We sell press equipment through dealers to firms that build assembly stations, and they keep asking for a big electric press actuator that measures its own force. I'd like us to make one, about 300 a year. It stands on the upper arm of a press frame and pushes a ram down: 70 kN, 400 mm of stroke, 220 mm/s on the approach, then slow pressing. It carries a 50 kg tool, which must stay up when the power goes. Depth should repeat within 0.02 mm, the force reading should be good to 0.5 percent of full scale, and the ram may have no more than 2 arc minutes of turning play. It should last a million full-force pressings, with the force on over the last 25 mm.

The frames and tools exist. The frame has a 125 mm bore and eight M12 screws on a 180 mm circle, coming up from below. Tools have an M39 x 4 female thread and seat on a shoulder. Our control cabinet stays as it is: three-phase 400 V at 25 A, an M40 power plug, an M17 encoder plug and a 0 to 10 V force input. Retracted, keep it under 1,050 mm from the lowest tip to the top, inside 560 by 250 mm in plan, and under 125 kg for the hoist. It works at 0 to 50 °C and needs IP54. Routine greasing mustn't mean taking it down.

This is a premium product. Buyers pay for accuracy and service life, so spend where those need it and nowhere else. We have our own CNC turning, milling and grinding, a small sheet metal shop and an assembly room. Outside we can get castings, forgings, extrusions, mouldings, rubber and plastics, heat treatment, plating, circuit boards and the usual drive components.

## Design

**What 70 kN, 220 mm/s and a million pressings ask for**

Three load cases matter: pressing at 70 kN and low speed, the fast approach with only the tool's weight, and a power failure with the tool hanging. Force over the last 25 mm, a million times, is 25 km of travel under full load. That sizes the screw. The 0.5 percent force reading and the 1,050 mm height settle the layout.

**Motor beside the column**

A motor in line with the screw is simplest. But the column up to its rear face, with the stud, is already 868 mm. A 58 mm shaft and a 406 mm motor on top make 1,332 mm, well over the limit. So the motor hangs beside the column, shaft up, with a belt across the top. The height becomes 951 mm retracted, and both motor sockets point down.

**Screw lead and belt ratio**

The screw is a planetary roller screw, 39 mm with a 5 mm lead. A ball screw of this size and lead has small balls and a rating well under 70 kN. At an efficiency of 0.8, the screw needs 70,000 × 0.005 / (2π × 0.8) = 70 N m.

The motor gives 51 N m continuously and 4,000 rpm. A direct 1 to 1 belt would ask 72 N m of it. At 1.5 to 1 and 0.97 efficiency it needs 48 N m, and 220 mm/s takes 220 / 5 × 60 × 1.5 = 3,960 rpm. A ratio of 2 would need 5,280 rpm. A 10 mm lead needs 3 to 1 for the same torque: with a 44-tooth motor pulley, the other has 132 teeth and is 336 mm across, too wide for 250 mm.

The pulleys have 44 and 66 teeth, with a 30 mm wide 8M belt. Its working pull is 48 / 0.056 = 860 N. Taper clamping sets hold both pulleys without play.

The one-piece nut takes out its play with oversize rollers and is rated 129 kN. Its life is (129/70)³ = 6.3 million turns; 25 mm is five turns, so 1.25 million pressings. A split, preloaded nut of this length has about half the rating and would reach only some 160,000.

**Carrying the thrust**

Two tapered roller bearings stand back to back on a ledge in the bearing block. The lower, a 31310, takes the pressing force; the upper, a 31308, takes weight and pull. The lower cup bears on a ring from 88 to 108 mm, so the aluminium sees 70,000 / 3,080 = 23 MPa. A locknut sets the preload by running torque. A small ball bearing above the screw pulley shares the belt's pull with them. Its outer ring floats, so it cannot fight the tapered pair.

Pressing pulls the column apart. Four M12 bolts at each end, with 40 kN of preload each, give 160 kN against 70 kN, so the joints stay closed. Pressing stresses the barrel below 10 MPa at its weakest section. Its 143 mm square profile is there to hold the bolts, bore and keys.

**Measuring force without a moving cable**

A load cell at the tool would need a cable that travels 400 mm. Motor current includes the friction of screw and belt, far more than 0.5 percent. So the sensor sits between column and mounting disc and measures the reaction. Friction in the guide bush stays inside the column and does not disturb it. Only the wiper's friction bypasses it, with an estimated 40 N, or 0.06 percent of full scale.

The sensor's hub and rim are joined by a web 6 mm thick and 13 mm wide. Bending at its inner edge is 6 × (70,000 × 13 / 2) / (2π × 56 × 6²) = 215 MPa, enough strain for foil gauges. The 2 mm fillets raise its swing to about ±150 MPa; tempered 42CrMo4 bears about ±200. An amplifier in the body sends about 2.5 to 8.4 V to the cabinet. Sponge rubber closes the gap around the hub, so nothing stiff bridges it.

**Keeping the ram straight and square**

The ram slides in a bronze bush at the front. Its nut carrier runs on two acetal strips in the barrel, with 0.025 mm of play on each side. A keyed ram would stop the turning too, but a round wiper could not seal it. Two ground keys inside the barrel do it instead, with a bronze shoe on each. The screw's 70 N m puts about 690 N on each shoe, or 2 MPa over 95.6 × 3.5 mm.

Each shoe is fitted to its own key with at most 0.020 mm of play. At 52.5 mm radius that is 1.3 arc minutes. The price is that shoe and key stay a pair, also as spares.

**Making 300 a year**

The barrel is a length of extruded 6063 profile: extrusion gives the slots for the cover strips, and only functional faces are machined. The blocks, drive case and bearing bridge are milled from 6061. A cast drive case would still need its bores and faces milled, and a pattern besides.

Disc, sensor, stud and carrier are turned from 42CrMo4, the ram from C45 tube, ground and hard chromed. The cover is laser cut from 3 mm sheet. Gasket, buffers and gap seal are die-cut. Wear strips and tip support are turned acetal. Motor, screw, bearings, pulleys, belt and lip seals are bought.

**Stopping and sealing**

The motor has a multi-turn absolute encoder and a 53 N m holding brake, which closes without power. Rubber buffers lie 10 mm beyond each end of the stroke. The controller slows the ram over the last 25 mm. If power fails there at full speed, the brake should stop it in about 32 mm, against 35 mm available; this is an estimate to be tested, and a longer stop means slowing earlier. The buffers cushion a slow overrun, not a crash.

O-rings, a wiper, a cover gasket and a filtered vent keep dirt out, but the motor flange, the tension screw and the joint between sensor and front block still lack seals. The power, encoder and force cables end at fixed sockets, and none moves.

**Assembly and service**

Keys go into the barrel first, then front block, sensor and disc. The ram, nut and screw enter from above as one group. Bearing cover, bearings and block follow, and the preload is set before the drive case covers them. The motor slides in slots, and a screw tensions the belt.

The wiper is changed from below with the module on its frame. One nipple greases both thrust bearings. Another greases the nut through a wear strip when the ram stands at 102 mm.

**Check against the brief**

- Force: met by the motor; its continuous torque gives about 74 kN, and the converter limits its 142 N m peak to 80 kN. But 70 kN takes 35 A: whether the cabinet's 25 A is its mains feed or its output must be asked.
- Stroke and speed: met, 400 mm and 220 mm/s at 3,960 of 4,000 rpm, with little in hand.
- Holding the 50 kg tool: missed. The motor's brake holds it when the power goes, but only while the belt is whole. If the belt breaks, the brake no longer holds the ram, and the motor's encoder cannot see it. This is the main weakness of the side drive. Before release the screw must get its own spring-applied brake, which also closes when the belt breaks and is tested with the tool on. Holding alone takes little: tool and ram together are 64 kg, which is 0.5 N m at the screw. Still to be worked out are what senses the break and cuts the brake's current, how much torque stops the screw from full speed, and whether the cabinet's 24 V brake output, which now ends in the motor, can feed both brakes. It must run from the cabinet as it is, and takes some of the 99 mm and 5 kg still in hand. The model still lacks this brake.
- Depth within 0.02 mm: open; it equals 2.2 degrees at the motor. Warming by 4 °C lengthens the screw's working 0.5 m by 0.023 mm, so a correction for heat must be worked out, then tested.
- Force within 0.5 percent: to be tested.
- Turning play: met when new, 1.3 of 2 arc minutes; 0.010 mm of wear would use up the rest, so the shoes' wear must be worked out.
- A million pressings: met by calculation for the screw, 1.25 million; endurance of the whole to be tested.
- Height: met, 951 of 1,050 mm. Plan: met, 501 by 224 mm over the power socket, of 560 by 250. Mass: met, under 120 of 125 kg. All are without the screw's brake.
- Frame, tool and cabinet connections: met (125 mm, M12, M39 x 4, M40, M17).
- IP54 and 0 to 50 °C: to be tested, once the missing seals are in.
- Greasing in place: met, but the ram must first be driven to 102 mm.
- Volume: the processes suit 300 a year. Cost: not costed.

One more limit: at full stroke the tool seat is 518 mm below the bush's middle, and the strips only 123 mm above it. A side force at the tool is multiplied 4.2 times at the strips, so tools need guides of their own where parts push sideways. Whether the existing tools have them must be asked.

design.py (build123d, millimetres) builds the pieces and their assembly, and ends with product, the parts list, where each made piece names the folder of its shop programs. Its other words: bodies: what moves as one, the first standing still; joins: how the copies of a body hold; joints: a tree, each at 0 in the pose drawn; stops: copies that meet at the end of a range; couples: gears, screws, belts and cables; cables: drawn only; order: each copy with the way it comes from, and how far; show: about six seconds of the product at work; stands: false if it is held, hung or bolted down; mounted: what a wall, door or bench holds; in_place: wound, tied or threaded where it sits; yearly: how many are made in a year; spec: the ratings, loads, sizes and flows of such a product; drives: what moves each axis; tools: tool points with their payload; unit: two parts of one bought reducer or screw; tolerances: datums, sizes and fits that matter, by piece. Part 1 of 2:

FILE: design.py
"""Electromechanical press module: 70 kN, 400 mm stroke, belt side drive, force sensor in the flange."""

import math

from build123d import *


def circle_of(diameter, count, first=0):
    """Evenly spaced places on a bolt circle."""
    return [at_angle(diameter / 2, first + 360 * k / count) for k in range(count)]


def at_angle(radius, angle):
    return (radius * math.cos(math.radians(angle)), radius * math.sin(math.radians(angle)))


def corners(x, y):
    return [(x, y), (-x, y), (-x, -y), (x, -y)]


# Ratings
stroke = 400
press_force, rated_force = 70000, 74000
ram_speed = 220
tool_kg = 50
# The controller slows the ram over the last 25 mm of the stroke. If power fails there at full speed, the brake alone stops it in 32 mm, short of the buffer.
overtravel = 10  # two turns of the screw from each end of the stroke to its buffer

# Metric screws: pitch, clearance hole, counterbore, head diameter, key size
metric = {3: (0.5, 3.4, 6.5, 5.5, 2.5), 4: (0.7, 4.5, 8, 7, 3), 5: (0.8, 5.5, 10, 8.5, 4), 6: (1, 6.6, 11, 10, 5),
          8: (1.25, 9, 15, 13, 6), 10: (1.5, 11, 18, 16, 8), 12: (1.75, 13.5, 20, 18, 10)}
lead_in = 0.6
edge_break = 0.3
pilot_play = 0.12
pilot_h, pilot_room = 4, 5  # height of a pilot, depth of its recess
dowel_d, dowel_l, dowel_hole = 6, 16, 9  # ISO 2338
cord_d, groove_w, groove_deep = 2, 2.8, 1.5  # face grooves for O-rings

# Sensor flange
flange_d = 210
disc_t, gap_t, sensor_t = 15, 8, 53
frame_pilot_d, frame_pilot_h = 125, 6  # h7, for the press frame's bore
frame_circle = 180
frame_holes = circle_of(frame_circle, 8, 22.5)  # M12
disc_bore, disc_step_d, disc_step_h = 66, 164, 6
wiper_d, wiper_h, wiper_z, wiper_way_d = 73, 7, 13, 74  # the wiper is changed from below, with the module on its frame
hub_bore, hub_d, hub_h = 72, 112, 48
hub_circle = 96
hub_bolts = circle_of(hub_circle, 8, 22.5)  # M10
hub_bolt_l, hub_bolt_seat, hub_thread = 35, 5, 20
hub_dowel = at_angle(hub_circle / 2, 180)
web_d, web_z, web_t, web_fillet = 138, 20, 6, 2  # the measuring web: 215 MPa and 0.66 mV/V at 70 kN
web_r = (hub_d + web_d) / 4
sensor_pilot_d = 140
gap_seal_d, gap_seal_t = 205, 12  # sponge rubber, squeezed by a third
bay_x, bay_w, bay_l, bay_r, bay_deep = 85, 22, 60, 6, 25  # room for the amplifier
relief_l, relief_deep, board_thread = 38, 28, 5.5
wire_way_w, wire_way_deep = 12, 17
board_w, board_l, board_t, board_r = 20, 56, 1.6, 4
board_holes, plug_y = [(0, 24), (0, -24)], 16.5
board_screws = [(bay_x + x, y) for x, y in board_holes]  # M3
socket_z, socket_thread, socket_seat, socket_face_d = 18, 12, 104, 20  # M12 x 1
gauges = 4  # two grids on each carrier

# Column
block_w, barrel_w, column_r = 146, 143, 10
front_l, barrel_l, plate_t, rear_l = 96, 517, 18, 98
tie_bolts = corners(58, 58)  # M12
front_bolt_l, front_bolt_sink = 150, 27
rear_bolt_l, rear_bolt_sink, rear_washer_room = 130, 15, 25  # washers spread each bolt's 40 kN of preload
tie_thread = 32
column_dowel = (42, 62)
barrel_bore, barrel_pilot_d, barrel_ring = 110, 122, 126
bore_lead, bore_lead_l = 1.3, 5  # a cone at each end of the bore leads the carrier in
strip_w, strip_foot, strip_t, strip_play = 18, 21, 3, 0.1  # the dovetail, and the twin on the back
port_thread, port_pitch, port_deep, port_drill = 13.157, 1.337, 14, 6  # ISO 228 G1/4
plug_d, plug_h, plug_l = 18, 3, 12  # DIN 908
front_port_z = 78
nipple_z, nipple_thread = 344, 8
key_w, key_t, key_l, key_z, key_lead = 16, 8, 500, 8, 1  # anti-rotation keys
key_seat, key_play = 57, 0.02  # both seats are broached in one pass, piloted in the bore
key_fit_w = key_w - key_play  # in its seat
shoe_play = 0.015  # each shoe is fitted to its own key, within 0.005: 1.3 minutes of arc at the ram at most
shoe_groove = key_fit_w + shoe_play
key_screws = [30 + 110 * k for k in range(5)]  # M6, under the slot covers
key_screw_l, key_screw_seat = 12, 62
buffer_d, buffer_bore, buffer_t, buffer_room_d = 111, 90, 6, 112
buffer_travel = 4  # the carrier's nose stays this far above the bush when the buffer is met
nose_room_d, bush_d, bush_l, bush_press = 88, 73, 40, 0.1
bush_closes = 0.07  # what the press fit takes off its bore
land_d = 65

# Ram and carrier
ram_d, ram_bore, ram_play = 63, 45, 0.12  # half of the play is taken by the chrome
ram_out = 3  # below the mounting face
ram_thread, ram_thread_l, fine_pitch, relief_w = 60, 23, 2, 4
stud_thread, stud_thread_l = 48, 52
collar_d, collar_h, collar_flats = 62, 20, 55  # takes a 55 mm spanner to DIN 894
tool_thread, tool_pitch, tool_thread_l, tool_relief = 39, 4, 40, 6  # ISO 261 M39, for the press tool
tool_crest_d, tool_root_flat, tool_thread_deep, tool_relief_d = 38.8, 0.7, 2.4, 33.3  # ISO 965 class 6g: 36.25 at the flanks
carrier_d, carrier_l, carrier_floor, carrier_hole = 108, 103.8, 14, 46  # the nut stands 0.2 proud, so that the retainer clamps it
nose_d, nose_l, nose_pilot = 80, 30, 6
retainer_t, retainer_bore, retainer_thread = 10, 68, 14
retainer_screws = circle_of(94, 8, 22.5)  # M6
band_w, band_t, band_play, band_angle = 60, 4, 0.025, 146  # wear strips
band_groove, band_seat_d, band_d = band_w + 0.4, barrel_bore - 2 * band_t, barrel_bore - 2 * band_play
band_screws, band_screw_l, band_sink, band_head = (-13, 13), 10, 0.8, 9  # M4, above and below the grease hole
shoe_w, shoe_l, shoe_z, shoe_seat, shoe_t, shoe_r = 28, 96, 52, 45, 7.5, 6
key_way_w, key_way_floor = 18, 48.5
notch_w, notch_floor, notch_r = 24, 48, 4.2
grease_d, band_hole = 4, 5  # at 102 mm of stroke the nipple feeds the nut through the left wear strip, which seals on the bore
breather_d, breather_z = 4, 7  # lets the inside of the ram breathe

# Planetary roller screw 39 x 5 and its bearings
screw_d, screw_lead, screw_thread_l = 39, 5, 551  # screw, rollers and nut are drawn plain, at their pitch diameters
nut_d, nut_l, nut_bore, roller_d, roller_l, rollers = 80, 90, 65, 13, 66, 10
grease_z = carrier_floor + nut_l / 2
nut_key_w, nut_key_h, nut_key_l, nut_key_z, nut_key_deep = 10, 8, 22, 75, 5  # DIN 6885 A
nut_keyway_r, nut_keyway_deep, nut_key_press = 48, 28, 0.03
tip_d, tip_l, support_l, support_play = 16, 25, 20, 0.5
clip_groove, clip_d, clip_t = 12, 23, 1.3  # DIN 6799
screw_collar_d, screw_collar_h = 65, 14
# Two tapered roller bearings stand back to back on a ledge of the block. The locknut sets their preload from above, by running torque.
thrust_size = thrust_bore, thrust_d, thrust_t, thrust_cone, thrust_cup = 50, 110, 29.25, 27, 19  # ISO 355, 31310; 70 kN load it to 0.41 of its rating
counter_size = counter_bore, counter_d, counter_t, counter_cone, counter_cup = 40, 90, 25.25, 23, 17  # ISO 355, 31308; carries the ram's weight and pull
ledge_z, ledge_t, ledge_bore, cage_room_d, cage_room_h = 36, 12, 76, 88, 3
bearing_nipple_z = ledge_z + (cage_room_h + ledge_t) / 2  # on the back; it feeds both rows from between them
locknut_d, locknut_h, locknut_pitch, locknut_spare = 58, 22, 1.5, 2
plate_bore, grease_seal_d, grease_seal_h = 70, 80, 8  # DIN 3760; the lip faces down, so that it holds the filling and lets a surplus pass
seal_bore, seal_d, seal_h, neck_d = 35, 52, 7, 44  # DIN 3760
end_bore, end_d, end_w = 25, 47, 8  # ISO 15, 16005
end_float = 1.5  # the outer ring floats in a through bore, this far under the cap
case_pilot_d, case_ring = 100, 104
case_circle = 124
case_bolts = circle_of(case_circle, 8, 22.5)  # M8
case_bolt_l, case_thread = 30, 19
case_dowel = at_angle(case_circle / 2, 180)

# Belt stage: 896-8M-30 on 44 and 66 teeth
belt_pitch, belt_teeth, belt_w = 8, 112, 30
belt_cord, belt_back, belt_tooth, belt_tooth_r, belt_root_r = 0.7, 1.5, 3.38, 2.59, 0.76  # ISO 13050 H8M belt
motor_teeth, screw_teeth = 44, 66
module = belt_pitch / math.pi
gap_r, gap_deep, gap_flank, gap_tip_r = 2.63, 3.6, 7, 1.02  # ISO 13050 H8M groove
small_r, large_r = module * motor_teeth / 2, module * screw_teeth / 2
free_length = belt_pitch * belt_teeth - math.pi * (small_r + large_r)
centres = (free_length + math.sqrt(free_length ** 2 - 8 * (large_r - small_r) ** 2)) / 4
pulley_w, pulley_z, pulley_lip, pulley_hole = 31.5, 35.5, 2, 44
dish_d, dish_hub, dish_deep, pulley_hub = 146, 88, 20, 10
pulley_spare = 2  # the screw pulley has no flanges, and reaches this far below the motor pulley's teeth
rim_d, rim_t, rim_flare = 120, 1.5, 0.8
seat_d, set_d, set_h, set_foot, set_gap, set_screw_l = 32, 60, 22, 8, 1.5, 20  # taper clamping set 32 x 60
set_screws = circle_of(50, 8, 22.5)  # M5

# Drive case
case_half, case_r, case_h = 112, 36, 77
cover_t, cover_chamfer = 3, 2
gasket_t, gasket_fitted, gasket_inset, gasket_from = 1, 0.8, 0.3, 115
notch_from, notch_lip, notch_h = 104, 7, 18
case_room, room_r, room_end, case_floor, motor_floor = 93, 22, 98, 14, 22.5
well_d = 180
slack, take_up = 4, 2  # the motor's travel in its slots
rim_inset, rim_pitch, far_pitch, cover_thread = 7, 38, 33, 9
rim_line, rim_corner = case_half - rim_inset, case_half - case_r + (case_r - rim_inset) * math.sqrt(0.5)
cover_screws = ([(centres / 2 + rim_pitch * (k - 4.5), -rim_line) for k in range(10)] + [(centres + rim_corner, -rim_corner)]
                + [(centres + rim_line, far_pitch * k) for k in range(-2, 3)] + [(centres + rim_corner, rim_corner)]
                + [(centres / 2 + rim_pitch * (4.5 - k), rim_line) for k in range(10)] + [(-rim_corner, rim_corner)]
                + [(-rim_line, rim_pitch * (1.5 - k)) for k in range(4)] + [(-rim_corner, -rim_corner)])  # M4
cover_dowels = [(centres / 2 + side * 5 * rim_pitch, side * (case_room + case_half) / 2) for side in (-1, 1)]
cover_dowel_hole, dowel_pocket_d, dowel_pocket = 14, 6.3, 1.6  # they end in blind pockets under the cover
bridge_circle, pillar_angle, cover_sink_d = 102, 30, 12
low_head_d, low_head_h = 10, 1.5  # the bridge screws clamp the cover, and lie flush in it
bridge_screws = [at_angle(bridge_circle, a) for a in range(0, 360, 30) if a not in (60, 300)]  # M6; the belt passes at the two gaps
bridge_t, bridge_drop, bridge_screw_l, bridge_thread = 9, 9, 25, 16
pad_d, pad_top = low_head_d, bridge_t + gasket_fitted  # a pad on each lug stops the cover at the gasket's squeeze
bridge_boss_d, bridge_rim_d, bridge_relief = 56, 174, 1.5  # room over the screw pulley
lug_r, lug_play, lug_fillet = 7.5, 0.3, 4.2
cap_d, cap_h, cap_spigot, cap_play = 52, 2.5, 3, 0.1
cap_ring, cap_cord, cap_groove_w, cap_groove_d = 44, 1.5, 2, 44.6  # an O-ring holds and seals the cap
pry_y, pry_h = 24, 0.9  # a notch at the back takes a screwdriver
cap_room_d, cap_room = 40, 2  # clears the screw and the inner ring
motor_plate_w, motor_plate_r, motor_plate_t, motor_plate_bore = 180, 14, 12, 128
tension_l, tension_sink, tension_thread = 30, 6.5, 19  # M6

# Servo motor
motor_flange_w, motor_flange_r, motor_flange_t, motor_collar_t = 194, 12, 14, 24
motor_pilot_d, motor_pilot_h, motor_circle, shaft_l = 180, 4, 215, 58  # IEC 60072 FF215
motor_bolts = circle_of(motor_circle, 4, 45)  # M12
motor_bolt_l, washer_d, washer_bore, washer_t = 35, 24, 13, 2.5  # ISO 7089
motor_half, motor_chamfer, flute_l, housing_l = 93, 18, 94, 268
band_half, band_mouth, band_floor = 28, 36, 86
shield_rows = [(0, 93, 75), (18, 92, 74), (33, 89.5, 72), (43, 86, 69), (51, 79, 60), (56, 71, 48)]  # down, half width, half flat
tongue_up, tongue_down, tongue_foot = 20, 41, 91.5
rear_cap_d, rear_cap_l, rear_cap_wall, rear_cap_flat = 148, 82, 3, 73.2
flute_r, flute_blend = 16, 2.5
stator_d, stator_bore, stator_top, stator_l, winding_l, winding_r = 158, 108, 45, 130, 24, 73
rotor_d, front_bearing, rear_bearing = 106, (40, 80, 18), (30, 62, 16)
front_bearing_z, rear_bearing_z, brake_z, brake_d, brake_l = 26, 316, 288, 130, 50
encoder_d, encoder_l = 58, 40
power_z, power_d, power_out, power_x, power_down = 194, 36, 161, 143, 62  # M40
power_base_w, power_base_out = 40, 122
earth_z, earth_angle = 243, 30
earth_x, earth_y = at_angle(stator_d / 2 - 0.16, earth_angle)
signal_z, signal_out, signal_x, signal_d = 381, 112, 101, 17  # M17

# Heights above the mounting face
z_sensor = disc_t + gap_t
z_front = z_sensor + sensor_t
z_barrel = z_front + front_l
z_plate = z_barrel + barrel_l
z_rear = z_plate + plate_t
z_case = z_rear + rear_l
z_cover = z_case + case_h + gasket_fitted
z_motor = z_case + notch_h
z_pulley = z_case + pulley_z
z_set = z_pulley + pulley_lip
z_bridge = z_case + case_h - bridge_drop
z_end = z_cover + cover_t - cap_spigot - end_float - end_w
z_retainer = z_plate - buffer_t - overtravel - retainer_t
z_nut = z_retainer - nut_l
z_carrier = z_nut - carrier_floor
z_buffer = z_carrier - stroke - overtravel - buffer_t
z_bush = z_buffer + buffer_t - nose_l - buffer_travel - bush_l
z_collar = z_rear + ledge_z - thrust_t
z_locknut = z_rear + ledge_z + ledge_t + counter_t
z_tip = z_collar - screw_collar_h - screw_thread_l
ram_l = z_carrier + ram_out
mount = ram_out + collar_h + tool_thread_l  # the mounting face above the stud's tip

up, down = (Align.CENTER, Align.CENTER, Align.MIN), (Align.CENTER, Align.CENTER, Align.MAX)


def broken(points):
    """An outline of (r, z); a third number chamfers that corner."""
    out = []
    for k, p in enumerate(points):
        if len(p) == 2:
            out.append(p)
            continue
        for q in (points[k - 1], points[(k + 1) % len(points)]):
            share = p[2] / math.dist(p[:2], q[:2])
            out.append((p[0] + (q[0] - p[0]) * share, p[1] + (q[1] - p[1]) * share))
    return out


def half_section(points):
    with BuildSketch(Plane.XZ) as sketch:
        Polygon(*broken(points), align=None)
    return sketch.sketch


def ring(outer, inner, z0, z1, edge=0):
    """Half section of a ring."""
    c = (edge,) if edge else ()
    return half_section([(inner / 2, z0), (outer / 2, z0, *c), (outer / 2, z1, *c), (inner / 2, z1)])


def from_above(z):
    return Plane.XY.offset(z)


def from_below(z):
    return Plane(origin=(0, 0, z), x_dir=(1, 0, 0), z_dir=(0, 0, -1))


def from_side(origin, outward):
    return Plane(origin=origin, x_dir=(0, 0, 1), z_dir=outward)


def holes(face, places, d, depth):
    """Holes into a face; on a level face the places are the piece's x and y."""
    with Locations(*[face * Pos(x, -y if face.z_dir.Z < 0 else y) for x, y in places]):
        Cylinder(d / 2, depth, align=down, mode=Mode.SUBTRACT)


def tap_drill(size):
    return round(size - metric[size][0] + 0.01, 1)


def drill_depth(size, depth):
    return depth + 3 * metric[size][0]


def tapped(face, places, size, depth):
    holes(face, places, size, depth)
    holes(face, places, tap_drill(size), drill_depth(size, depth))


def counterbored(face, places, size, sink, depth):
    holes(face, places, metric[size][1], depth)
    holes(face, places, metric[size][2], sink)


def ring_groove(bore, z, way=-1):
    revolve(ring(bore + 2 * cord_d, bore + 2 * cord_d - 2 * groove_w, z, z + way * groove_deep), Axis.Z, mode=Mode.SUBTRACT)


def nipple_hole(face, reach):
    holes(face, [(0, 0)], 6, nipple_thread)
    holes(face, [(0, 0)], tap_drill(6), reach)


def port(z, reach):
    """A G1/4 port in the front face of a block."""
    face = from_side((0, -block_w / 2, z), (0, -1, 0))
    holes(face, [(0, 0)], port_thread, port_deep)
    holes(face, [(0, 0)], port_thread - port_pitch, port_deep + 3 * port_pitch)
    holes(face, [(0, 0)], port_drill, reach)


def column_outline(width):
    with BuildSketch() as sketch:
        RectangleRounded(width, width, column_r)
    return sketch.sketch


def pilot(d, z, way, height=pilot_h):
    """Half section of a pilot that stands on a face."""
    r = (d - pilot_play) / 2
    return half_section([(0, z), (r, z), (r, z + way * height, lead_in), (0, z + way * height)])


# ---- Sensor flange

disc_profile = [(wiper_way_d / 2, -frame_pilot_h, edge_break), (frame_pilot_d / 2, -frame_pilot_h, 1), (frame_pilot_d / 2, 0), (flange_d / 2, 0, lead_in),
                (flange_d / 2, disc_t, lead_in), (disc_step_d / 2, disc_t), (disc_step_d / 2, disc_t + disc_step_h, 1), (hub_d / 2, disc_t + disc_step_h),
                (hub_d / 2, z_sensor), ((hub_bore - pilot_play) / 2, z_sensor), ((hub_bore - pilot_play) / 2, z_sensor + pilot_h, lead_in),
                (disc_bore / 2, z_sensor + pilot_h), (disc_bore / 2, wiper_z + wiper_h), (wiper_d / 2, wiper_z + wiper_h), (wiper_d / 2, wiper_z),
                (wiper_way_d / 2, wiper_z - 2)]


def make_mounting_disc():
    with BuildPart() as part:
        revolve(half_section(disc_profile), Axis.Z)
        holes(from_below(0), frame_holes, 12, disc_t)
        counterbored(from_below(-frame_pilot_h), hub_bolts, 10, frame_pilot_h + hub_bolt_seat, frame_pilot_h + z_sensor)
        holes(from_above(z_sensor), [hub_dowel], dowel_d, dowel_hole)
    return part.part


sensor_profile = [(hub_bore / 2, 0, lead_in), (flange_d / 2, 0, lead_in), (flange_d / 2, sensor_t, lead_in), (sensor_pilot_d / 2, sensor_t, lead_in),
                  (sensor_pilot_d / 2, hub_h), (hub_bore / 2, hub_h, lead_in)]


def bay_outline(length):
    with BuildSketch() as sketch:
        with Locations((bay_x, 0)):
            RectangleRounded(bay_w, length, bay_r)
    return sketch.sketch


def wire_way_outline():
    with BuildSketch() as sketch:
        SlotCenterPoint(((bay_x + web_r) / 2, 0), (bay_x, 0), wire_way_w)
    return sketch.sketch


def make_sensor_body():
    with BuildPart() as part:
        revolve(half_section(sensor_profile), Axis.Z)
        with BuildSketch(Plane.XZ):
            with Locations((web_r, web_z - sensor_t / 2), (web_r, web_z + web_t + sensor_t / 2)):
                RectangleRounded((web_d - hub_d) / 2, sensor_t, web_fillet)
        revolve(axis=Axis.Z, mode=Mode.SUBTRACT)
        extrude(bay_outline(bay_l), amount=bay_deep, mode=Mode.SUBTRACT)
        extrude(bay_outline(relief_l), amount=relief_deep, mode=Mode.SUBTRACT)
        extrude(wire_way_outline(), amount=wire_way_deep, mode=Mode.SUBTRACT)
        tapped(from_below(bay_deep), board_screws, 3, board_thread)
        side = from_side((flange_d / 2, 0, socket_z), (1, 0, 0))
        holes(side, [(0, 0)], socket_face_d, flange_d / 2 - socket_seat)
        holes(side, [(0, 0)], socket_thread, flange_d / 2 - bay_x)
        tapped(from_below(0), hub_bolts, 10, hub_thread)
        counterbored(from_below(0), tie_bolts, 12, front_bolt_sink, sensor_t)
        holes(from_below(0), [hub_dowel], dowel_d, dowel_hole)
        holes(from_above(sensor_t), [column_dowel], dowel_d, dowel_hole)
    return part.part


def make_gap_seal():
    with BuildPart() as part:
        revolve(ring(gap_seal_d, disc_step_d, 0, gap_seal_t), Axis.Z)
    return part.part


def make_amplifier_board():
    with BuildPart() as part:
        with BuildSketch():
            RectangleRounded(board_w, board_l, board_r)
            with Locations(*board_holes):
                Circle(1.6, mode=Mode.SUBTRACT)
        extrude(amount=board_t)
    return part.part


def make_strain_gauge():
    with BuildPart() as part:
        Box(8, 10, 0.5, align=down)
    return part.part


def make_sensor_socket():
    with BuildPart() as part:
        with BuildSketch():
            RegularPolygon(8.5, 6, major_radius=False)
        extrude(amount=5)
        revolve(half_section([(0, -8), (socket_thread / 2, -8, 0.5), (socket_thread / 2, 5), (4, 6), (3.25, 9), (3.25, 14, 0.4), (0, 14)]), Axis.Z)
        holes(from_above(14), [(0, 0)], 4.5, 4)
    return part.part


# ---- Column

front_room_z, bush_z = z_buffer - z_front, z_bush - z_front
front_bore = [(0, -pilot_h), (land_d / 2, -pilot_h), (land_d / 2, bush_z), (bush_d / 2, bush_z), (bush_d / 2, bush_z + bush_l - lead_in),
              (bush_d / 2 + lead_in, bush_z + bush_l), (nose_room_d / 2, bush_z + bush_l), (nose_room_d / 2, front_room_z),
              (buffer_room_d / 2, front_room_z), (buffer_room_d / 2, front_l + pilot_h), (0, front_l + pilot_h)]


def make_front_block():
    with BuildPart() as part:
        extrude(column_outline(block_w), amount=front_l)
        revolve(pilot(sensor_pilot_d, 0, -1), Axis.Z)
        revolve(pilot(barrel_pilot_d, front_l, 1), Axis.Z)
        revolve(half_section(front_bore), Axis.Z, mode=Mode.SUBTRACT)
        ring_groove(barrel_ring, front_l)
        holes(from_above(front_l), tie_bolts, metric[12][1], front_l)
        holes(from_above(front_l), [column_dowel], dowel_d, dowel_hole)
        holes(from_below(0), [column_dowel], dowel_d, dowel_hole)
        port(front_port_z, block_w / 2)
    return part.part


bush_bore = ram_d + bush_closes
bush_profile = [(bush_bore / 2, 0, lead_in), ((bush_d + bush_press) / 2, 0, 1), ((bush_d + bush_press) / 2, bush_l, lead_in), (bush_bore / 2, bush_l, 1.5)]


def make_guide_bush():
    with BuildPart() as part:
        revolve(half_section(bush_profile), Axis.Z)
    return part.part


def make_lip_seal(bore, outer, height):
    """A cased seal with its lip toward z = 0."""
    b, o = bore / 2, outer / 2  # case and lip are drawn as fitted, without their interference
    with BuildPart() as part:
        revolve(half_section([(b, 0.5), (b + 1.5, 0), (b + 2, height - 2), (o - 1.5, height - 2), (o - 1.5, 0), (o, 0), (o, height, 0.4),
                              (b + 0.8, height), (b, 2)]), Axis.Z)
    return part.part


def make_buffer():
    with BuildPart() as part:
        revolve(ring(buffer_d, buffer_bore, 0, buffer_t), Axis.Z)
    return part.part


def barrel_section(bore):
    """The extruded profile."""
    face = barrel_w / 2
    with BuildSketch() as sketch:
        RectangleRounded(barrel_w, barrel_w, column_r)
        Circle(bore / 2, mode=Mode.SUBTRACT)
        for turn in (0, 180):
            with Locations(Rot(0, 0, turn)):
                Polygon((strip_w / 2, face), (-strip_w / 2, face), (-strip_foot / 2, face - strip_t), (strip_foot / 2, face - strip_t), align=None, mode=Mode.SUBTRACT)
    return sketch.sketch


barrel_mouth = [(barrel_pilot_d / 2 + lead_in, 0), (barrel_pilot_d / 2, lead_in), (barrel_pilot_d / 2, pilot_room), (barrel_bore / 2 + bore_lead, pilot_room),
                (barrel_bore / 2, pilot_room + bore_lead_l)]
barrel_inside = barrel_mouth + [(r, barrel_l - z) for r, z in reversed(barrel_mouth)]


def make_barrel():
    with BuildPart() as part:
        extrude(barrel_section(barrel_bore - 2 * bore_lead), amount=barrel_l)
        revolve(half_section([(0, 0), *barrel_inside, (0, barrel_l)]), Axis.Z, mode=Mode.SUBTRACT)
        Box(key_w, 2 * key_seat, barrel_l, align=up, mode=Mode.SUBTRACT)
        for face in (from_below(0), from_above(barrel_l)):
            tapped(face, tie_bolts, 12, tie_thread)
            holes(face, [column_dowel], dowel_d, dowel_hole)
        for side in (-1, 1):
            face = from_side((0, side * barrel_w / 2, key_z), (0, side, 0))
            counterbored(face, [(z, 0) for z in key_screws], 6, barrel_w / 2 - key_screw_seat, barrel_w / 2 - key_seat)
        nipple_hole(from_side((-barrel_w / 2, 0, nipple_z), (-1, 0, 0)), barrel_w / 2)
    return part.part


strip_outline = [(strip_foot / 2 - strip_play, 0), (strip_w / 2 - strip_play, strip_t), (strip_play - strip_w / 2, strip_t), (strip_play - strip_foot / 2, 0)]
strip_end = 0.45  # at each end, room to grow 0.7 at 50 C
strip_l = barrel_l - 2 * strip_end


def make_slot_cover():
    with BuildPart() as part:
        with BuildSketch():
            Polygon(*strip_outline, align=None)
        extrude(amount=strip_l)
    return part.part


def make_guide_key():
    """Lies along x, on its seating face."""
    with BuildPart() as part:
        Box(key_l, key_fit_w, key_t, align=(Align.MIN, Align.CENTER, Align.MIN))
        chamfer(part.edges().filter_by(Axis.Z), key_lead)
        holes(from_above(key_t), [(x, 0) for x in key_screws], 6, key_t)
    return part.part


plate_top = plate_t + pilot_h
grease_seal_z = plate_top - grease_seal_h
plate_bore_profile = [(0, -pilot_h), (buffer_room_d / 2, -pilot_h), (buffer_room_d / 2, 0), (plate_bore / 2, 0), (plate_bore / 2, grease_seal_z),
                      (grease_seal_d / 2, grease_seal_z), (grease_seal_d / 2, plate_top - lead_in), (grease_seal_d / 2 + lead_in, plate_top), (0, plate_top)]
plate_ring = 116


def make_bearing_cover():
    with BuildPart() as part:
        extrude(column_outline(block_w), amount=plate_t)
        chamfer(part.edges().group_by(Axis.Z)[-1], lead_in)
        revolve(pilot(barrel_pilot_d, 0, -1), Axis.Z)
        revolve(pilot(thrust_d, plate_t, 1), Axis.Z)
        revolve(half_section(plate_bore_profile), Axis.Z, mode=Mode.SUBTRACT)
        ring_groove(barrel_ring, 0, 1)
        ring_groove(plate_ring, plate_t)
        holes(from_above(plate_t), tie_bolts, metric[12][1], plate_t)
        holes(from_above(plate_t), [column_dowel], dowel_d, plate_t)
        port(plate_t / 2, block_w / 2)
    return part.part


rear_top = rear_l + pilot_h
rear_bore = [(0, 0), (thrust_d / 2 + lead_in, 0), (thrust_d / 2, lead_in), (thrust_d / 2, ledge_z), (cage_room_d / 2, ledge_z), (cage_room_d / 2, ledge_z + cage_room_h),
             (ledge_bore / 2, ledge_z + cage_room_h), (ledge_bore / 2, ledge_z + ledge_t), (counter_d / 2, ledge_z + ledge_t), (counter_d / 2, rear_top - lead_in),
             (counter_d / 2 + lead_in, rear_top), (0, rear_top)]


def make_bearing_block():
    with BuildPart() as part:
        extrude(column_outline(block_w), amount=rear_l)
        chamfer(part.edges().group_by(Axis.Z)[0], lead_in)
        revolve(pilot(case_pilot_d, rear_l, 1), Axis.Z)
        revolve(half_section(rear_bore), Axis.Z, mode=Mode.SUBTRACT)
        ring_groove(case_ring, rear_l)
        holes(from_above(rear_l), tie_bolts, metric[12][1], rear_l)
        holes(from_above(rear_l), tie_bolts, rear_washer_room, rear_bolt_sink + washer_t)
        tapped(from_above(rear_l), case_bolts, 8, case_thread)
        holes(from_above(rear_l), [case_dowel], dowel_d, dowel_hole)
        holes(from_below(0), [column_dowel], dowel_d, dowel_hole)
        nipple_hole(from_side((0, block_w / 2, bearing_nipple_z), (0, 1, 0)), block_w / 2)
    return part.part


def make_port_plug(vent=False):
    """DIN 908, G1/4."""
    with BuildPart() as part:
        revolve(half_section([(0, -plug_l), (port_thread / 2, -plug_l, 0.8), (port_thread / 2, 0), (plug_d / 2, 0), (plug_d / 2, plug_h, 0.4), (0, plug_h)]), Axis.Z)
        with BuildSketch(from_above(plug_h)):
            RegularPolygon(3, 6, major_radius=False)
        extrude(amount=-7, mode=Mode.SUBTRACT)
        if vent:
            holes(from_above(0), [(0, 0)], port_drill - 0.5, plug_l)  # a sintered filter fills this passage
    return part.part


def make_grease_nipple():
    """DIN 3405 A, M6."""
    with BuildPart() as part:
        with BuildSketch():
            RegularPolygon(3.5, 6, major_radius=False)
        extrude(amount=3)
        revolve(half_section([(0, -6), (3, -6, 0.5), (3, 0), (0, 0)]), Axis.Z)
        revolve(half_section([(0, 1), (1, 1), (2.8, 3), (0, 3)]), Axis.Z, mode=Mode.SUBTRACT)
    return part.part


# ---- Ram and carrier

ram_r = (ram_d - ram_play) / 2
ram_profile = [(ram_r, 0, 1.5), (ram_r, ram_l - ram_thread_l, lead_in), (ram_thread / 2 - 1.5, ram_l - ram_thread_l), (ram_thread / 2 - 1.5, ram_l - ram_thread_l + relief_w),
               (ram_thread / 2, ram_l - ram_thread_l + relief_w), (ram_thread / 2, ram_l, 1.2), (ram_bore / 2, ram_l, 1),
               (ram_bore / 2, stud_thread_l + relief_w), (stud_thread / 2 + 0.3, stud_thread_l + relief_w), (stud_thread / 2 + 0.3, stud_thread_l),
               (stud_thread / 2, stud_thread_l), (stud_thread / 2, 0)]


def make_ram():
    with BuildPart() as part:
        revolve(half_section(ram_profile), Axis.Z)
    return part.part


stud_end = -collar_h - tool_thread_l
tool_root_r = tool_crest_d / 2 - tool_thread_deep
stud_profile = [(0, stud_end), (tool_crest_d / 2, stud_end, 2.5), (tool_crest_d / 2, -collar_h - tool_relief), (tool_relief_d / 2, -collar_h - tool_relief),
                (tool_relief_d / 2, -collar_h), (collar_d / 2, -collar_h, 1), (collar_d / 2, 0, lead_in), (stud_thread / 2 - 1.5, 0), (stud_thread / 2 - 1.5, relief_w),
                (stud_thread / 2, relief_w), (stud_thread / 2, stud_thread_l, 1.2), (0, stud_thread_l)]


def tool_thread_turn():
    """One turn of the tool thread's groove."""
    flank = (tool_thread_deep + 0.2) * math.tan(math.radians(30))
    with BuildPart() as turn:
        with BuildLine() as path:
            Helix(tool_pitch, tool_pitch, tool_root_r)
        with BuildSketch(Plane.XZ):
            Polygon((tool_root_r, -tool_root_flat / 2), (tool_crest_d / 2 + 0.2, -tool_root_flat / 2 - flank), (tool_crest_d / 2 + 0.2, tool_root_flat / 2 + flank),
                    (tool_root_r, tool_root_flat / 2), align=None)
        sweep(path=path.line, is_frenet=True)
    return turn.part


def make_tool_stud():
    groove = tool_thread_turn()
    with BuildPart() as part:
        revolve(half_section(stud_profile), Axis.Z)
        for k in range(tool_thread_l // tool_pitch):
            with Locations(Pos(0, 0, stud_end - 3 + tool_pitch * k) * Rot(0, 0, 30)):
                add(groove, mode=Mode.SUBTRACT)
        with Locations((0, collar_d / 2 + collar_flats / 2, 0), (0, -collar_d / 2 - collar_flats / 2, 0)):
            Box(collar_d, collar_d, collar_h, align=down, mode=Mode.SUBTRACT)
    return part.part


band_foot, band_top = grease_z - band_groove / 2, grease_z + band_groove / 2
carrier_profile = [(ram_d / 2, -nose_l, lead_in), (nose_d / 2, -nose_l, 1), (nose_d / 2, 0), (carrier_d / 2, 0, 1), (carrier_d / 2, band_foot), (band_seat_d / 2, band_foot),
                   (band_seat_d / 2, band_top), (carrier_d / 2, band_top), (carrier_d / 2, carrier_l, lead_in), (nut_d / 2, carrier_l, 1), (nut_d / 2, carrier_floor),
                   (carrier_hole / 2, carrier_floor), (carrier_hole / 2, 0), (ram_thread / 2 + 0.3, 0), (ram_thread / 2 + 0.3, -relief_w), (ram_thread / 2, -relief_w),
                   (ram_thread / 2, nose_pilot - nose_l + 2), (ram_d / 2, nose_pilot - nose_l + 2)]


def nut_keyway_outline():
    with BuildSketch() as sketch:
        RectangleRounded(nut_keyway_r, nut_key_w, notch_r, align=(Align.MIN, Align.CENTER))
    return sketch.sketch


def make_nut_carrier():
    with BuildPart() as part:
        revolve(half_section(carrier_profile), Axis.Z)
        for side in (-1, 1):
            with Locations((0, side * (key_way_floor + key_t), 0)):
                Box(key_way_w, 2 * key_t, carrier_l, align=up, mode=Mode.SUBTRACT)
            with BuildSketch(from_side((0, side * shoe_seat, shoe_z), (0, side, 0))):
                RectangleRounded(shoe_l, shoe_w, shoe_r)
            extrude(amount=carrier_d, mode=Mode.SUBTRACT)
            holes(from_side((side * carrier_d / 2, 0, grease_z), (side, 0, 0)), [(z, 0) for z in band_screws], 4, carrier_d / 2)
        extrude(from_above(carrier_l) * nut_keyway_outline(), amount=-nut_keyway_deep, mode=Mode.SUBTRACT)
        tapped(from_above(carrier_l), retainer_screws, 6, retainer_thread)
        holes(from_side((-carrier_d / 2, 0, grease_z), (-1, 0, 0)), [(0, 0)], grease_d, carrier_d / 2)
        holes(from_side((carrier_d / 2, 0, breather_z), (1, 0, 0)), [(0, 0)], breather_d, carrier_d / 2)
    return part.part


retainer_profile = [(retainer_bore / 2, 0, lead_in), (carrier_d / 2, 0, lead_in), (carrier_d / 2, retainer_t, 1), (retainer_bore / 2, retainer_t, lead_in)]
retainer_sink = 6.2


def key_notches():
    with BuildSketch() as sketch:
        with Locations((0, notch_floor + notch_w / 2), (0, -notch_floor - notch_w / 2)):
            RectangleRounded(notch_w, notch_w, notch_r)
    return sketch.sketch


def make_nut_retainer():
    with BuildPart() as part:
        revolve(half_section(retainer_profile), Axis.Z)
        extrude(key_notches(), amount=retainer_t, mode=Mode.SUBTRACT)
        counterbored(from_above(retainer_t), retainer_screws, 6, retainer_sink, retainer_t)
    return part.part


shoe_fit = 0.4  # filled with epoxy while a gauge, not the pocket, holds both shoes in line with the wear strips


def shoe_outline():
    with BuildSketch() as sketch:
        RectangleRounded(shoe_l - shoe_fit, shoe_w - shoe_fit, shoe_r + 0.5)
    return sketch.sketch


def make_guide_shoe():
    """Lies along x, on its seating face."""
    with BuildPart() as part:
        extrude(shoe_outline(), amount=shoe_t)
        chamfer(part.edges().group_by(Axis.Z)[0], 0.5)
        with Locations((0, 0, key_way_floor - shoe_seat)):
            Box(shoe_l, shoe_groove, shoe_t, align=up, mode=Mode.SUBTRACT)
    return part.part


band_profile = [(band_seat_d / 2, -band_w / 2), (band_d / 2, -band_w / 2, 1), (band_d / 2, band_w / 2, 1), (band_seat_d / 2, band_w / 2)]


def make_wear_strip():
    """Its middle lies on +x, at the grease hole."""
    face = from_side((band_d / 2, 0, 0), (1, 0, 0))
    with BuildPart() as part:
        revolve(half_section(band_profile).rotate(Axis.Z, -band_angle / 2), Axis.Z, band_angle)
        holes(face, [(0, 0)], band_hole, 2 * band_t)
        with Locations(*[face * Pos(z, 0) for z in band_screws]):
            CounterSinkHole(metric[4][1] / 2, band_head / 2 + band_sink, 2 * band_t, 90)
    return part.part


support_hub_d, support_hub_h = 24, 2  # the screw's shoulder bears on this hub, and leaves the air holes open
support_face = support_l - support_hub_h
support_profile = [(tip_d / 2 + 0.05, 0, 0.5), ((ram_bore - support_play) / 2, 0, 1.5), ((ram_bore - support_play) / 2, support_face, 1.5),
                   (support_hub_d / 2, support_face), (support_hub_d / 2, support_l), (tip_d / 2 + 0.05, support_l, 0.5)]
support_vents, vent_d = circle_of(31, 3), 5


def make_tip_support():
    with BuildPart() as part:
        revolve(half_section(support_profile), Axis.Z)
        holes(from_above(support_face), support_vents, vent_d, support_face)
    return part.part


# ---- Roller screw and bearings

locknut_from, locknut_to = z_locknut - z_collar - locknut_spare, z_locknut - z_collar + locknut_h + locknut_spare


def make_screw_shaft():
    """z = 0 is the collar's bearing face."""
    tip, seat, end = z_tip - z_collar, z_set - z_collar, z_end - z_collar
    clip = tip - support_l - 0.2
    with BuildPart() as part:
        revolve(half_section([(0, tip - tip_l), (tip_d / 2, tip - tip_l, 1), (tip_d / 2, clip - clip_t - 0.05), (clip_groove / 2, clip - clip_t - 0.05), (clip_groove / 2, clip),
                              (tip_d / 2, clip), (tip_d / 2, tip), (screw_d / 2, tip, 1), (screw_d / 2, -screw_collar_h), (screw_collar_d / 2, -screw_collar_h, 1),
                              (screw_collar_d / 2, 0, 1), (thrust_bore / 2, 0), (thrust_bore / 2, thrust_t, 1), (counter_bore / 2, thrust_t),
                              (counter_bore / 2, locknut_to, 1), (seal_bore / 2, locknut_to),
                              (seal_bore / 2, seat, 0.3), (seat_d / 2, seat), (seat_d / 2, end, 0.5), (end_bore / 2, end), (end_bore / 2, end + end_w, 0.5), (0, end + end_w)]), Axis.Z)
        with BuildSketch(from_above(end + end_w)):
            RegularPolygon(5, 6, major_radius=False)
        extrude(amount=-12, mode=Mode.SUBTRACT)
    return part.part


def nut_key_outline(tight=0):
    with BuildSketch(from_side((nut_d / 2 - nut_key_deep, 0, nut_key_z), (1, 0, 0))) as sketch:
        SlotOverall(nut_key_l - tight, nut_key_w - tight)
    return sketch.sketch


def make_roller_nut():
    end = (nut_l - roller_l) / 2
    with BuildPart() as part:
        revolve(half_section([(screw_d / 2 + 0.05, 0), (nut_d / 2 - 0.02, 0, 1), (nut_d / 2 - 0.02, nut_l, 1), (screw_d / 2 + 0.05, nut_l), (screw_d / 2 + 0.05, nut_l - end),
                              (nut_bore / 2, nut_l - end), (nut_bore / 2, end), (screw_d / 2 + 0.05, end)]), Axis.Z)
        extrude(nut_key_outline(nut_key_press), amount=nut_key_h, mode=Mode.SUBTRACT)
        holes(from_side((-nut_d / 2, 0, nut_l / 2), (-1, 0, 0)), [(0, 0)], grease_d, nut_d / 2)
    return part.part


def make_planet_roller():
    with BuildPart() as part:
        revolve(half_section([(0, 0), (4, 0), (4, 3), (roller_d / 2 - 0.03, 3, 0.5), (roller_d / 2 - 0.03, roller_l - 3, 0.5), (4, roller_l - 3), (4, roller_l), (0, roller_l)]), Axis.Z)
    return part.part


def make_nut_key():
    with BuildPart() as part:
        extrude(nut_key_outline(), amount=nut_key_h)
    return part.part


def raceway(outer):
    """Radii of a cup's mouth and throat."""
    return outer / 2 - 2.4, 0.4 * outer - 1


def make_bearing_cone(bore, outer, total, cone, cup):
    """Inner ring with its roller set; z = 0 is its large face."""
    r, (mouth, throat) = bore / 2, raceway(outer)
    with BuildPart() as part:
        revolve(half_section([(r, 0, 1), (r + 12, 0), (r + 12, 3), (mouth - 0.25, total - cup + 0.35), (throat - 0.05, cone - 1), (r + 6, cone - 3.5), (r + 5.5, cone),
                              (r, cone, 1)]), Axis.Z)
    return part.part


def make_bearing_cup(bore, outer, total, cone, cup):
    mouth, throat = raceway(outer)
    with BuildPart() as part:
        revolve(half_section([(mouth, total - cup), (outer / 2, total - cup, 0.5), (outer / 2, total, 1), (throat, total), (throat, cone - 1)]), Axis.Z)
    return part.part


def make_locknut():
    with BuildPart() as part:
        revolve(ring(locknut_d, counter_bore, 0, locknut_h, 1.5), Axis.Z)
        with PolarLocations(locknut_d / 2, 4):
            Box(5, 6, locknut_h, align=up, mode=Mode.SUBTRACT)
    return part.part


def make_bearing_inner(bore, outer, width):
    with BuildPart() as part:
        revolve(ring(bore + 0.32 * (outer - bore), bore, 0, width), Axis.Z)
        with Locations((0, 0, width / 2)):
            Torus((outer + bore) / 4, (outer - bore) / 8 + 0.03, mode=Mode.SUBTRACT)
    return part.part


def make_bearing_outer(bore, outer, width):
    """Outer ring with balls and seals."""
    inner, rim = (bore + 0.32 * (outer - bore)) / 2 + 0.03, (outer - 0.3 * (outer - bore)) / 2
    with BuildPart() as part:
        revolve(half_section([(inner, 0.5), (rim, 0.5), (rim, 0), (outer / 2, 0, 0.3), (outer / 2, width, 0.3), (rim, width), (rim, width - 0.5), (inner, width - 0.5)]), Axis.Z)
        with Locations((0, 0, width / 2)):
            Torus((outer + bore) / 4, (outer - bore) / 8)  # the row of balls, as one ring
    return part.part


def make_e_clip():
    with BuildPart() as part:
        revolve(ring(clip_d, clip_groove, 0, clip_t), Axis.Z)
        with BuildSketch():
            Polygon((0, 0), (clip_d, -clip_d / 2), (clip_d, clip_d / 2), align=None)
        extrude(amount=clip_t, mode=Mode.SUBTRACT)
    return part.part


# ---- Belt stage

def tip_radius(teeth):
    return module * teeth / 2 - belt_cord


def toothed_outline(teeth):
    tips = tip_radius(teeth)
    middle = tips - gap_deep + gap_r
    x, y = at_angle(gap_r, 90 + gap_flank)
    out_x, out_y = at_angle(gap_deep, gap_flank)
    with BuildSketch() as gap:
        with BuildLine():
            ThreePointArc((middle + x, y), (middle - gap_r, 0), (middle + x, -y))
            Polyline((middle + x, -y), (middle + x + out_x, -y - out_y), (middle + x + out_x, y + out_y), (middle + x, y))
        make_face()
    with BuildSketch() as sketch:
        Circle(tips)
        with PolarLocations(0, teeth):
            add(gap.sketch, mode=Mode.SUBTRACT)
        fillet(sketch.vertices().filter_by(lambda v: math.hypot(v.X, v.Y) > tips - 0.01), gap_tip_r)
    return sketch.sketch


def pulley_bore(top):
    """Half section of the seat for a clamping set, and the lip under it."""
    return half_section([(0, -pulley_hub), (pulley_hole / 2, -pulley_hub), (pulley_hole / 2, pulley_lip), (set_d / 2, pulley_lip), (set_d / 2, top - lead_in),
                         (set_d / 2 + lead_in, top), (0, top)])


def make_screw_pulley():
    with BuildPart() as part:
        extrude(from_above(-pulley_spare) * toothed_outline(screw_teeth), amount=pulley_w + pulley_spare)
        Cylinder(dish_hub / 2, pulley_hub, align=down)
        revolve(ring(dish_d, dish_hub, pulley_w - dish_deep, pulley_w), Axis.Z, mode=Mode.SUBTRACT)
        revolve(pulley_bore(pulley_w), Axis.Z, mode=Mode.SUBTRACT)
    return part.part


def make_motor_pulley():
    """Its two flanges are flared and rolled on."""
    bend = tip_radius(motor_teeth) + 0.5
    with BuildPart() as part:
        extrude(toothed_outline(motor_teeth), amount=pulley_w)
        Cylinder(dish_hub / 2, pulley_hub, align=down)
        for z, way in ((0, -1), (pulley_w, 1)):
            revolve(half_section([(0, z), (bend, z), (rim_d / 2, z + way * rim_flare), (rim_d / 2, z + way * (rim_flare + rim_t)), (bend, z + way * rim_t),
                                  (0, z + way * rim_t)]), Axis.Z)
        revolve(pulley_bore(pulley_w + rim_t), Axis.Z, mode=Mode.SUBTRACT)
    return part.part


spacer_profile = [(seat_d / 2 + 0.1, 0, lead_in), (20, 0, edge_break), (20, z_set - z_motor, edge_break), (seat_d / 2 + 0.1, z_set - z_motor, edge_break)]


def make_pulley_spacer():
    with BuildPart() as part:
        revolve(half_section(spacer_profile), Axis.Z)
    return part.part


cone_foot, cone_top = 20.5, 18


def slit(turn):
    with Locations(Rot(0, 0, turn)):
        Box(set_d, 1.5, set_h, align=(Align.MIN, Align.CENTER, Align.MIN), mode=Mode.SUBTRACT)


def make_clamping_sleeve():
    with BuildPart() as part:
        revolve(half_section([(seat_d / 2, 0), (set_d / 2 - 0.5, 0), (set_d / 2 - 0.5, set_foot), (cone_foot, set_foot), (cone_foot, set_foot + set_gap), (cone_top, set_h),
                              (seat_d / 2, set_h)]), Axis.Z)
        holes(from_above(set_foot), set_screws, 5, set_foot)
        slit(0)
    return part.part


def make_clamping_ring():
    with BuildPart() as part:
        revolve(half_section([(cone_foot, set_foot + set_gap), (set_d / 2, set_foot + set_gap, 0.5), (set_d / 2, set_h), (cone_top, set_h)]), Axis.Z)
        holes(from_above(set_h), set_screws, metric[5][1], set_h)
        slit(180)
    return part.part


span_angle = math.degrees(math.asin((large_r - small_r) / centres))


def belt_outline(offset):
    """The closed line at a distance outside the cords, from the far side of the large pulley."""
    big, small, a = large_r + offset, small_r + offset, 90 - span_angle
    with BuildLine() as line:
        first = CenterArc((0, 0), big, 180, 180 - a)
        turn = CenterArc((centres, 0), small, -a, 2 * a)
        last = CenterArc((0, 0), big, a, 180 - a)
        Line(first @ 1, turn @ 0)
        Line(turn @ 1, last @ 0)
    return Wire(line.edges())


def make_belt():
    cords = belt_outline(0)
    start = cords.param_at_point((-large_r, 0, 0))
    teeth = []
    for k in range(belt_teeth):
        share = (start + k / belt_teeth) % 1
        point, along = cords @ share, cords % share
        inward = Vector(-along.Y, along.X) if Vector(-along.Y, along.X).dot(Vector(centres / 2, 0) - point) > 0 else Vector(along.Y, -along.X)
        teeth.append(Location(point, (0, 0, 1), math.degrees(math.atan2(inward.Y, inward.X)) - 90))
    outer, inner = belt_outline(belt_back), belt_outline(-belt_cord)
    with BuildPart() as part:
        with BuildSketch() as sketch:
            add(Face(outer))
            add(Face(inner), mode=Mode.SUBTRACT)
            with Locations(*[place * Pos(0, belt_cord + belt_tooth - belt_tooth_r) * Rot(0, 0, -90) for place in teeth]):
                Circle(belt_tooth_r)
            roots = [(place * Pos(side * belt_tooth_r, belt_cord)).position for place in teeth for side in (-1, 1)]
            vertices = sketch.vertices()
            fillet([min(vertices, key=lambda v: math.dist((v.X, v.Y), (p.X, p.Y))) for p in roots], belt_root_r)
        extrude(amount=belt_w, dir=(0, 0, 1))
    return part.part


# ---- Drive case

def case_outline():
    with BuildSketch() as sketch:
        with Locations((centres / 2, 0)):
            RectangleRounded(centres + 2 * case_half, 2 * case_half, case_r)
    return sketch.sketch


def room_outline():
    """The belt's room, without the pillar between its spans."""
    with BuildSketch() as sketch:
        Rectangle(centres + room_end, 2 * case_room, align=(Align.MIN, Align.CENTER))
        fillet(sketch.vertices().group_by(Axis.X)[-1], room_r)
        Circle(case_room)
    return sketch.sketch


def pillar_outline(middle=0, half_angle=pillar_angle):
    with BuildLine() as line:
        CenterArc((0, 0), bridge_circle, middle - half_angle, 2 * half_angle)
    with BuildSketch() as sketch:
        SlotArc(line.edge(), 2 * (bridge_circle - case_room))
    return sketch.sketch


def post_outlines():
    """Two posts on the pillar close the bridge's register."""
    return [pillar_outline(side * pillar_angle / 2, 2) for side in (-1, 1)]


def lugs(places, radius):
    for x, y in places:
        SlotCenterPoint((0.9 * x, 0.9 * y), (x, y), 2 * radius)


def lug_roots(sketch):
    return sketch.vertices().filter_by(lambda v: math.hypot(v.X, v.Y) < case_room + 1 and any(math.dist((v.X, v.Y), p) < 2 * lug_r for p in bridge_screws))


def rebate_outline():
    """The room at the height of the bridge's lugs."""
    with BuildSketch() as sketch:
        add(room_outline())
        lugs([(x, y) for x, y in bridge_screws if x < 1], lug_r + lug_play)
        fillet(lug_roots(sketch), lug_fillet + 1)
    return sketch.sketch


def motor_slots():
    with BuildSketch() as sketch:
        with Locations((centres + (take_up - slack) / 2, 0)):
            SlotCenterToCenter(slack + take_up, motor_pilot_d + 0.1)
            with Locations(*motor_bolts):
                SlotCenterToCenter(slack + take_up, metric[12][1])
    return sketch.sketch


seal_z = case_floor - seal_h
case_bore = [(0, 0), (case_pilot_d / 2 + lead_in, 0), (case_pilot_d / 2, lead_in), (case_pilot_d / 2, pilot_room), (neck_d / 2, pilot_room), (neck_d / 2, seal_z),
             (seal_d / 2, seal_z), (seal_d / 2, case_floor - lead_in), (seal_d / 2 + lead_in, case_floor), (0, case_floor)]

def make_drive_case():
    with BuildPart() as part:
        extrude(case_outline(), amount=case_h)
        with Locations((notch_from, 0, 0)):
            Box(centres + case_half - notch_lip - notch_from, 2 * case_half, notch_h, align=(Align.MIN, Align.CENTER, Align.MIN), mode=Mode.SUBTRACT)
        extrude(from_above(motor_floor) * room_outline(), amount=case_h, mode=Mode.SUBTRACT)
        extrude(from_above(case_h) * rebate_outline(), amount=-bridge_drop, mode=Mode.SUBTRACT)
        extrude(from_above(motor_floor) * pillar_outline(), amount=case_h - bridge_drop - motor_floor, dir=(0, 0, 1))
        for post in post_outlines():
            extrude(from_above(case_h) * post, amount=bridge_drop, dir=(0, 0, -1))
        holes(from_above(motor_floor), [(0, 0)], well_d, motor_floor - case_floor)
        revolve(half_section(case_bore), Axis.Z, mode=Mode.SUBTRACT)
        extrude(from_above(notch_h) * motor_slots(), amount=motor_floor - notch_h, mode=Mode.SUBTRACT)
        holes(from_above(case_floor), case_bolts, metric[8][1], case_floor)
        holes(from_below(0), [case_dowel], dowel_d, case_floor)
        holes(from_above(case_h), cover_dowels, dowel_d, cover_dowel_hole)
        tapped(from_above(case_h), cover_screws, 4, cover_thread)
        tapped(from_above(case_h - bridge_drop), bridge_screws, 6, bridge_thread)
        counterbored(from_side((centres + case_half, 0, motor_floor + motor_plate_t / 2), (1, 0, 0)), [(0, 0)], 6, tension_sink, case_half - room_end)
    return part.part


def bridge_outline():
    with BuildSketch() as sketch:
        Circle(case_room - pilot_play / 2)
        lugs(bridge_screws, lug_r)
        fillet(lug_roots(sketch), lug_fillet)
    return sketch.sketch


def make_bearing_bridge():
    with BuildPart() as part:
        extrude(bridge_outline(), amount=bridge_t)
        chamfer(part.edges().group_by(Axis.Z)[0], 0.5)
        r = end_d / 2
        revolve(half_section([(0, 0), (r, 0), (r, bridge_t - 0.5), (r + 0.5, bridge_t), (0, bridge_t)]), Axis.Z, mode=Mode.SUBTRACT)
        revolve(ring(bridge_rim_d, bridge_boss_d, 0, bridge_relief), Axis.Z, mode=Mode.SUBTRACT)
        with BuildSketch(from_above(bridge_t)):
            with Locations(*bridge_screws):
                Circle(pad_d / 2)
        extrude(amount=pad_top - bridge_t)
        holes(from_above(pad_top), bridge_screws, metric[6][1], pad_top)
    return part.part


def rounded_box(x0, x1, half, r):
    """Corners as (x, y, radius)."""
    return [(x0, -half, r), (x1, -half, r), (x1, half, r), (x0, half, r)]


gasket_half = case_half - gasket_inset
gasket_edge = rounded_box(-gasket_half, centres + gasket_half, gasket_half, case_r - gasket_inset)
gasket_opening = rounded_box(gasket_from, centres + room_end, case_room, room_r)
gasket_holes = [(metric[4][1], cover_screws), (metric[6][2], bridge_screws), (dowel_d + 1, cover_dowels), (end_d + 1, [(0, 0)])]


def make_cover_gasket():
    """Seals the rim and, on the bridge, round each of its screws."""
    with BuildPart() as part:
        with BuildSketch():
            for ((x0, y0, r), _, (x1, y1, _), _), mode in ((gasket_edge, Mode.ADD), (gasket_opening, Mode.SUBTRACT)):
                with Locations(((x0 + x1) / 2, 0)):
                    RectangleRounded(x1 - x0, y1 - y0, r, mode=mode)
        extrude(amount=gasket_t)
        for d, places in gasket_holes:
            holes(from_above(gasket_t), places, d, gasket_t)
    return part.part


def make_case_cover():
    with BuildPart() as part:
        extrude(case_outline(), amount=cover_t)
        chamfer(part.edges().group_by(Axis.Z)[-1], cover_chamfer)
        holes(from_above(cover_t), cover_screws, metric[4][1], cover_t)
        holes(from_above(cover_t), bridge_screws, metric[6][1], cover_t)
        holes(from_above(cover_t), bridge_screws, cover_sink_d, low_head_h)
        holes(from_below(0), cover_dowels, dowel_pocket_d, dowel_pocket)
        r = end_d / 2
        revolve(half_section([(0, 0), (r, 0), (r, cover_t - edge_break), (r + edge_break, cover_t), (0, cover_t)]), Axis.Z, mode=Mode.SUBTRACT)
    return part.part


cap_r = (end_d - cap_play) / 2
cap_profile = [(0, -cap_spigot), (cap_r, -cap_spigot, edge_break), (cap_r, -cap_groove_w), (cap_groove_d / 2, -cap_groove_w), (cap_groove_d / 2, 0), (cap_d / 2, 0),
               (cap_d / 2, cap_h, 0.5), (0, cap_h)]


def make_round_cap():
    with BuildPart() as part:
        revolve(half_section(cap_profile), Axis.Z)
        holes(from_below(-cap_spigot), [(0, 0)], cap_room_d, cap_room)
        with Locations((0, pry_y, 0)):
            Box(cap_d, cap_d, pry_h, align=(Align.CENTER, Align.MIN, Align.MIN), mode=Mode.SUBTRACT)
    return part.part


def make_motor_plate():
    with BuildPart() as part:
        with BuildSketch():
            RectangleRounded(motor_plate_w, motor_plate_w, motor_plate_r)
            Circle(motor_plate_bore / 2, mode=Mode.SUBTRACT)
        extrude(amount=motor_plate_t)
        holes(from_above(motor_plate_t), motor_bolts, 12, motor_plate_t)
        tapped(from_side((motor_plate_w / 2, 0, motor_plate_t / 2), (1, 0, 0)), [(0, 0)], 6, tension_thread)
    return part.part


# ---- Servo motor; z = 0 is its flange face

def four_fold(eighth):
    """An outline from one eighth of it, which runs from the middle of a face to the corner."""
    quarter = eighth + [(y, x) for x, y in reversed(eighth)]
    return [p for k in range(4) for p in [(x * c - y * s, x * s + y * c) for x, y in quarter for c, s in [((1, 0), (0, 1), (-1, 0), (0, -1))[k]]]]


def make_motor_housing():
    with BuildPart() as part:
        with BuildSketch():
            RectangleRounded(motor_flange_w, motor_flange_w, motor_flange_r)
        extrude(amount=-motor_collar_t)
        with Locations(*[(1.2 * x, 1.2 * y, -motor_flange_t) for x, y in motor_bolts]):
            Cylinder(36, motor_collar_t, align=down, mode=Mode.SUBTRACT)
        with BuildSketch(from_above(-motor_flange_t)) as flutes:
            Polygon(*four_fold([(band_floor, band_half), (90, 33), (88, 37), (82, 39), (80, 48), (70, 50), (70, 61)]), align=None)
            fillet(flutes.vertices().filter_by(lambda v: band_half < min(abs(v.X), abs(v.Y)) < 55), flute_blend)
            with Locations(*motor_bolts):
                Circle(flute_r, mode=Mode.SUBTRACT)
        extrude(amount=motor_flange_t - flute_l)
        with BuildSketch(from_above(-flute_l)):
            Polygon(*four_fold([(band_floor, band_half), (motor_half, band_mouth), (motor_half, motor_half - motor_chamfer)]), align=None)
        extrude(amount=flute_l - housing_l)
        revolve(pilot(motor_pilot_d, 0, 1, motor_pilot_h), Axis.Z)
        seat = front_bearing[2] - front_bearing_z
        revolve(half_section([(0, motor_pilot_h), (23, motor_pilot_h), (23, -3), (36, -3), (36, seat), (front_bearing[1] / 2, seat), (front_bearing[1] / 2, -front_bearing_z - 2),
                              (48, -front_bearing_z - 2), (52, -16), (stator_d / 2, -16), (stator_d / 2, -housing_l), (0, -housing_l)]), Axis.Z, mode=Mode.SUBTRACT)
        holes(from_above(0), motor_bolts, 14, motor_flange_t)
        holes(from_side((band_floor, 0, -power_z), (1, 0, 0)), [(0, 0)], 28, 12)
        bevel = motor_half - motor_chamfer / 2
        holes(from_side((bevel, -bevel, -earth_z), (1, -1, 0)), [(0, 0)], 6, 10)
    return part.part


shield_l = shield_rows[-1][0]


def make_motor_shield():
    """z = 0 is its face toward the housing."""
    floor, seat = housing_l - brake_z, housing_l - rear_bearing_z
    with BuildPart() as part:
        for drop, half, flat in shield_rows:
            with BuildSketch(from_above(-drop)):
                Polygon(*four_fold([(half, flat)]), align=None)
        loft()
        for turn in (0, 90, 180, 270):
            with BuildSketch(Plane.XZ.rotated((0, 0, turn))):
                Polygon((band_floor, tongue_up), (band_floor, 0), (80, 0), (80, -tongue_down), (tongue_foot, -tongue_down), (motor_half + 1.5, -3), (motor_half + 1.5, tongue_up), align=None)
            extrude(amount=band_half, both=True)
        revolve(half_section([(0, 0), (stator_d / 2, 0), (stator_d / 2, floor), (rear_bearing[1] / 2, floor), (rear_bearing[1] / 2, seat), (26, seat), (26, -shield_l),
                              (0, -shield_l)]), Axis.Z, mode=Mode.SUBTRACT)
    return part.part


def make_motor_cap():
    r = rear_cap_d / 2
    with BuildPart() as part:
        revolve(half_section([(r - rear_cap_wall - 3, 0), (r, 0, 2), (r, -rear_cap_l, 3), (0, -rear_cap_l), (0, rear_cap_wall - rear_cap_l),
                              (r - rear_cap_wall - 3, rear_cap_wall - rear_cap_l)]), Axis.Z)
        with PolarLocations(rear_cap_flat, 4, 45):
            Box(rear_cap_wall, rear_cap_d, rear_cap_l, align=(Align.MIN, Align.CENTER, Align.MAX), mode=Mode.SUBTRACT)
        side = from_side((r, 0, housing_l + shield_l - signal_z), (1, 0, 0))
        with BuildSketch(side):
            Rectangle(26, 22)
        extrude(amount=-2, mode=Mode.SUBTRACT)
        holes(side, [(0, 0)], 12, 10)
    return part.part


def make_motor_stator():
    top, foot = -stator_top, -stator_top - stator_l
    with BuildPart() as part:
        revolve(half_section([(stator_bore / 2, foot), (57, foot), (57, foot - winding_l, 4), (winding_r, foot - winding_l, 4), (winding_r, foot), (stator_d / 2, foot), (stator_d / 2, top),
                              (winding_r, top), (winding_r, top + winding_l, 4), (57, top + winding_l, 4), (57, top), (stator_bore / 2, top)]), Axis.Z)
    return part.part
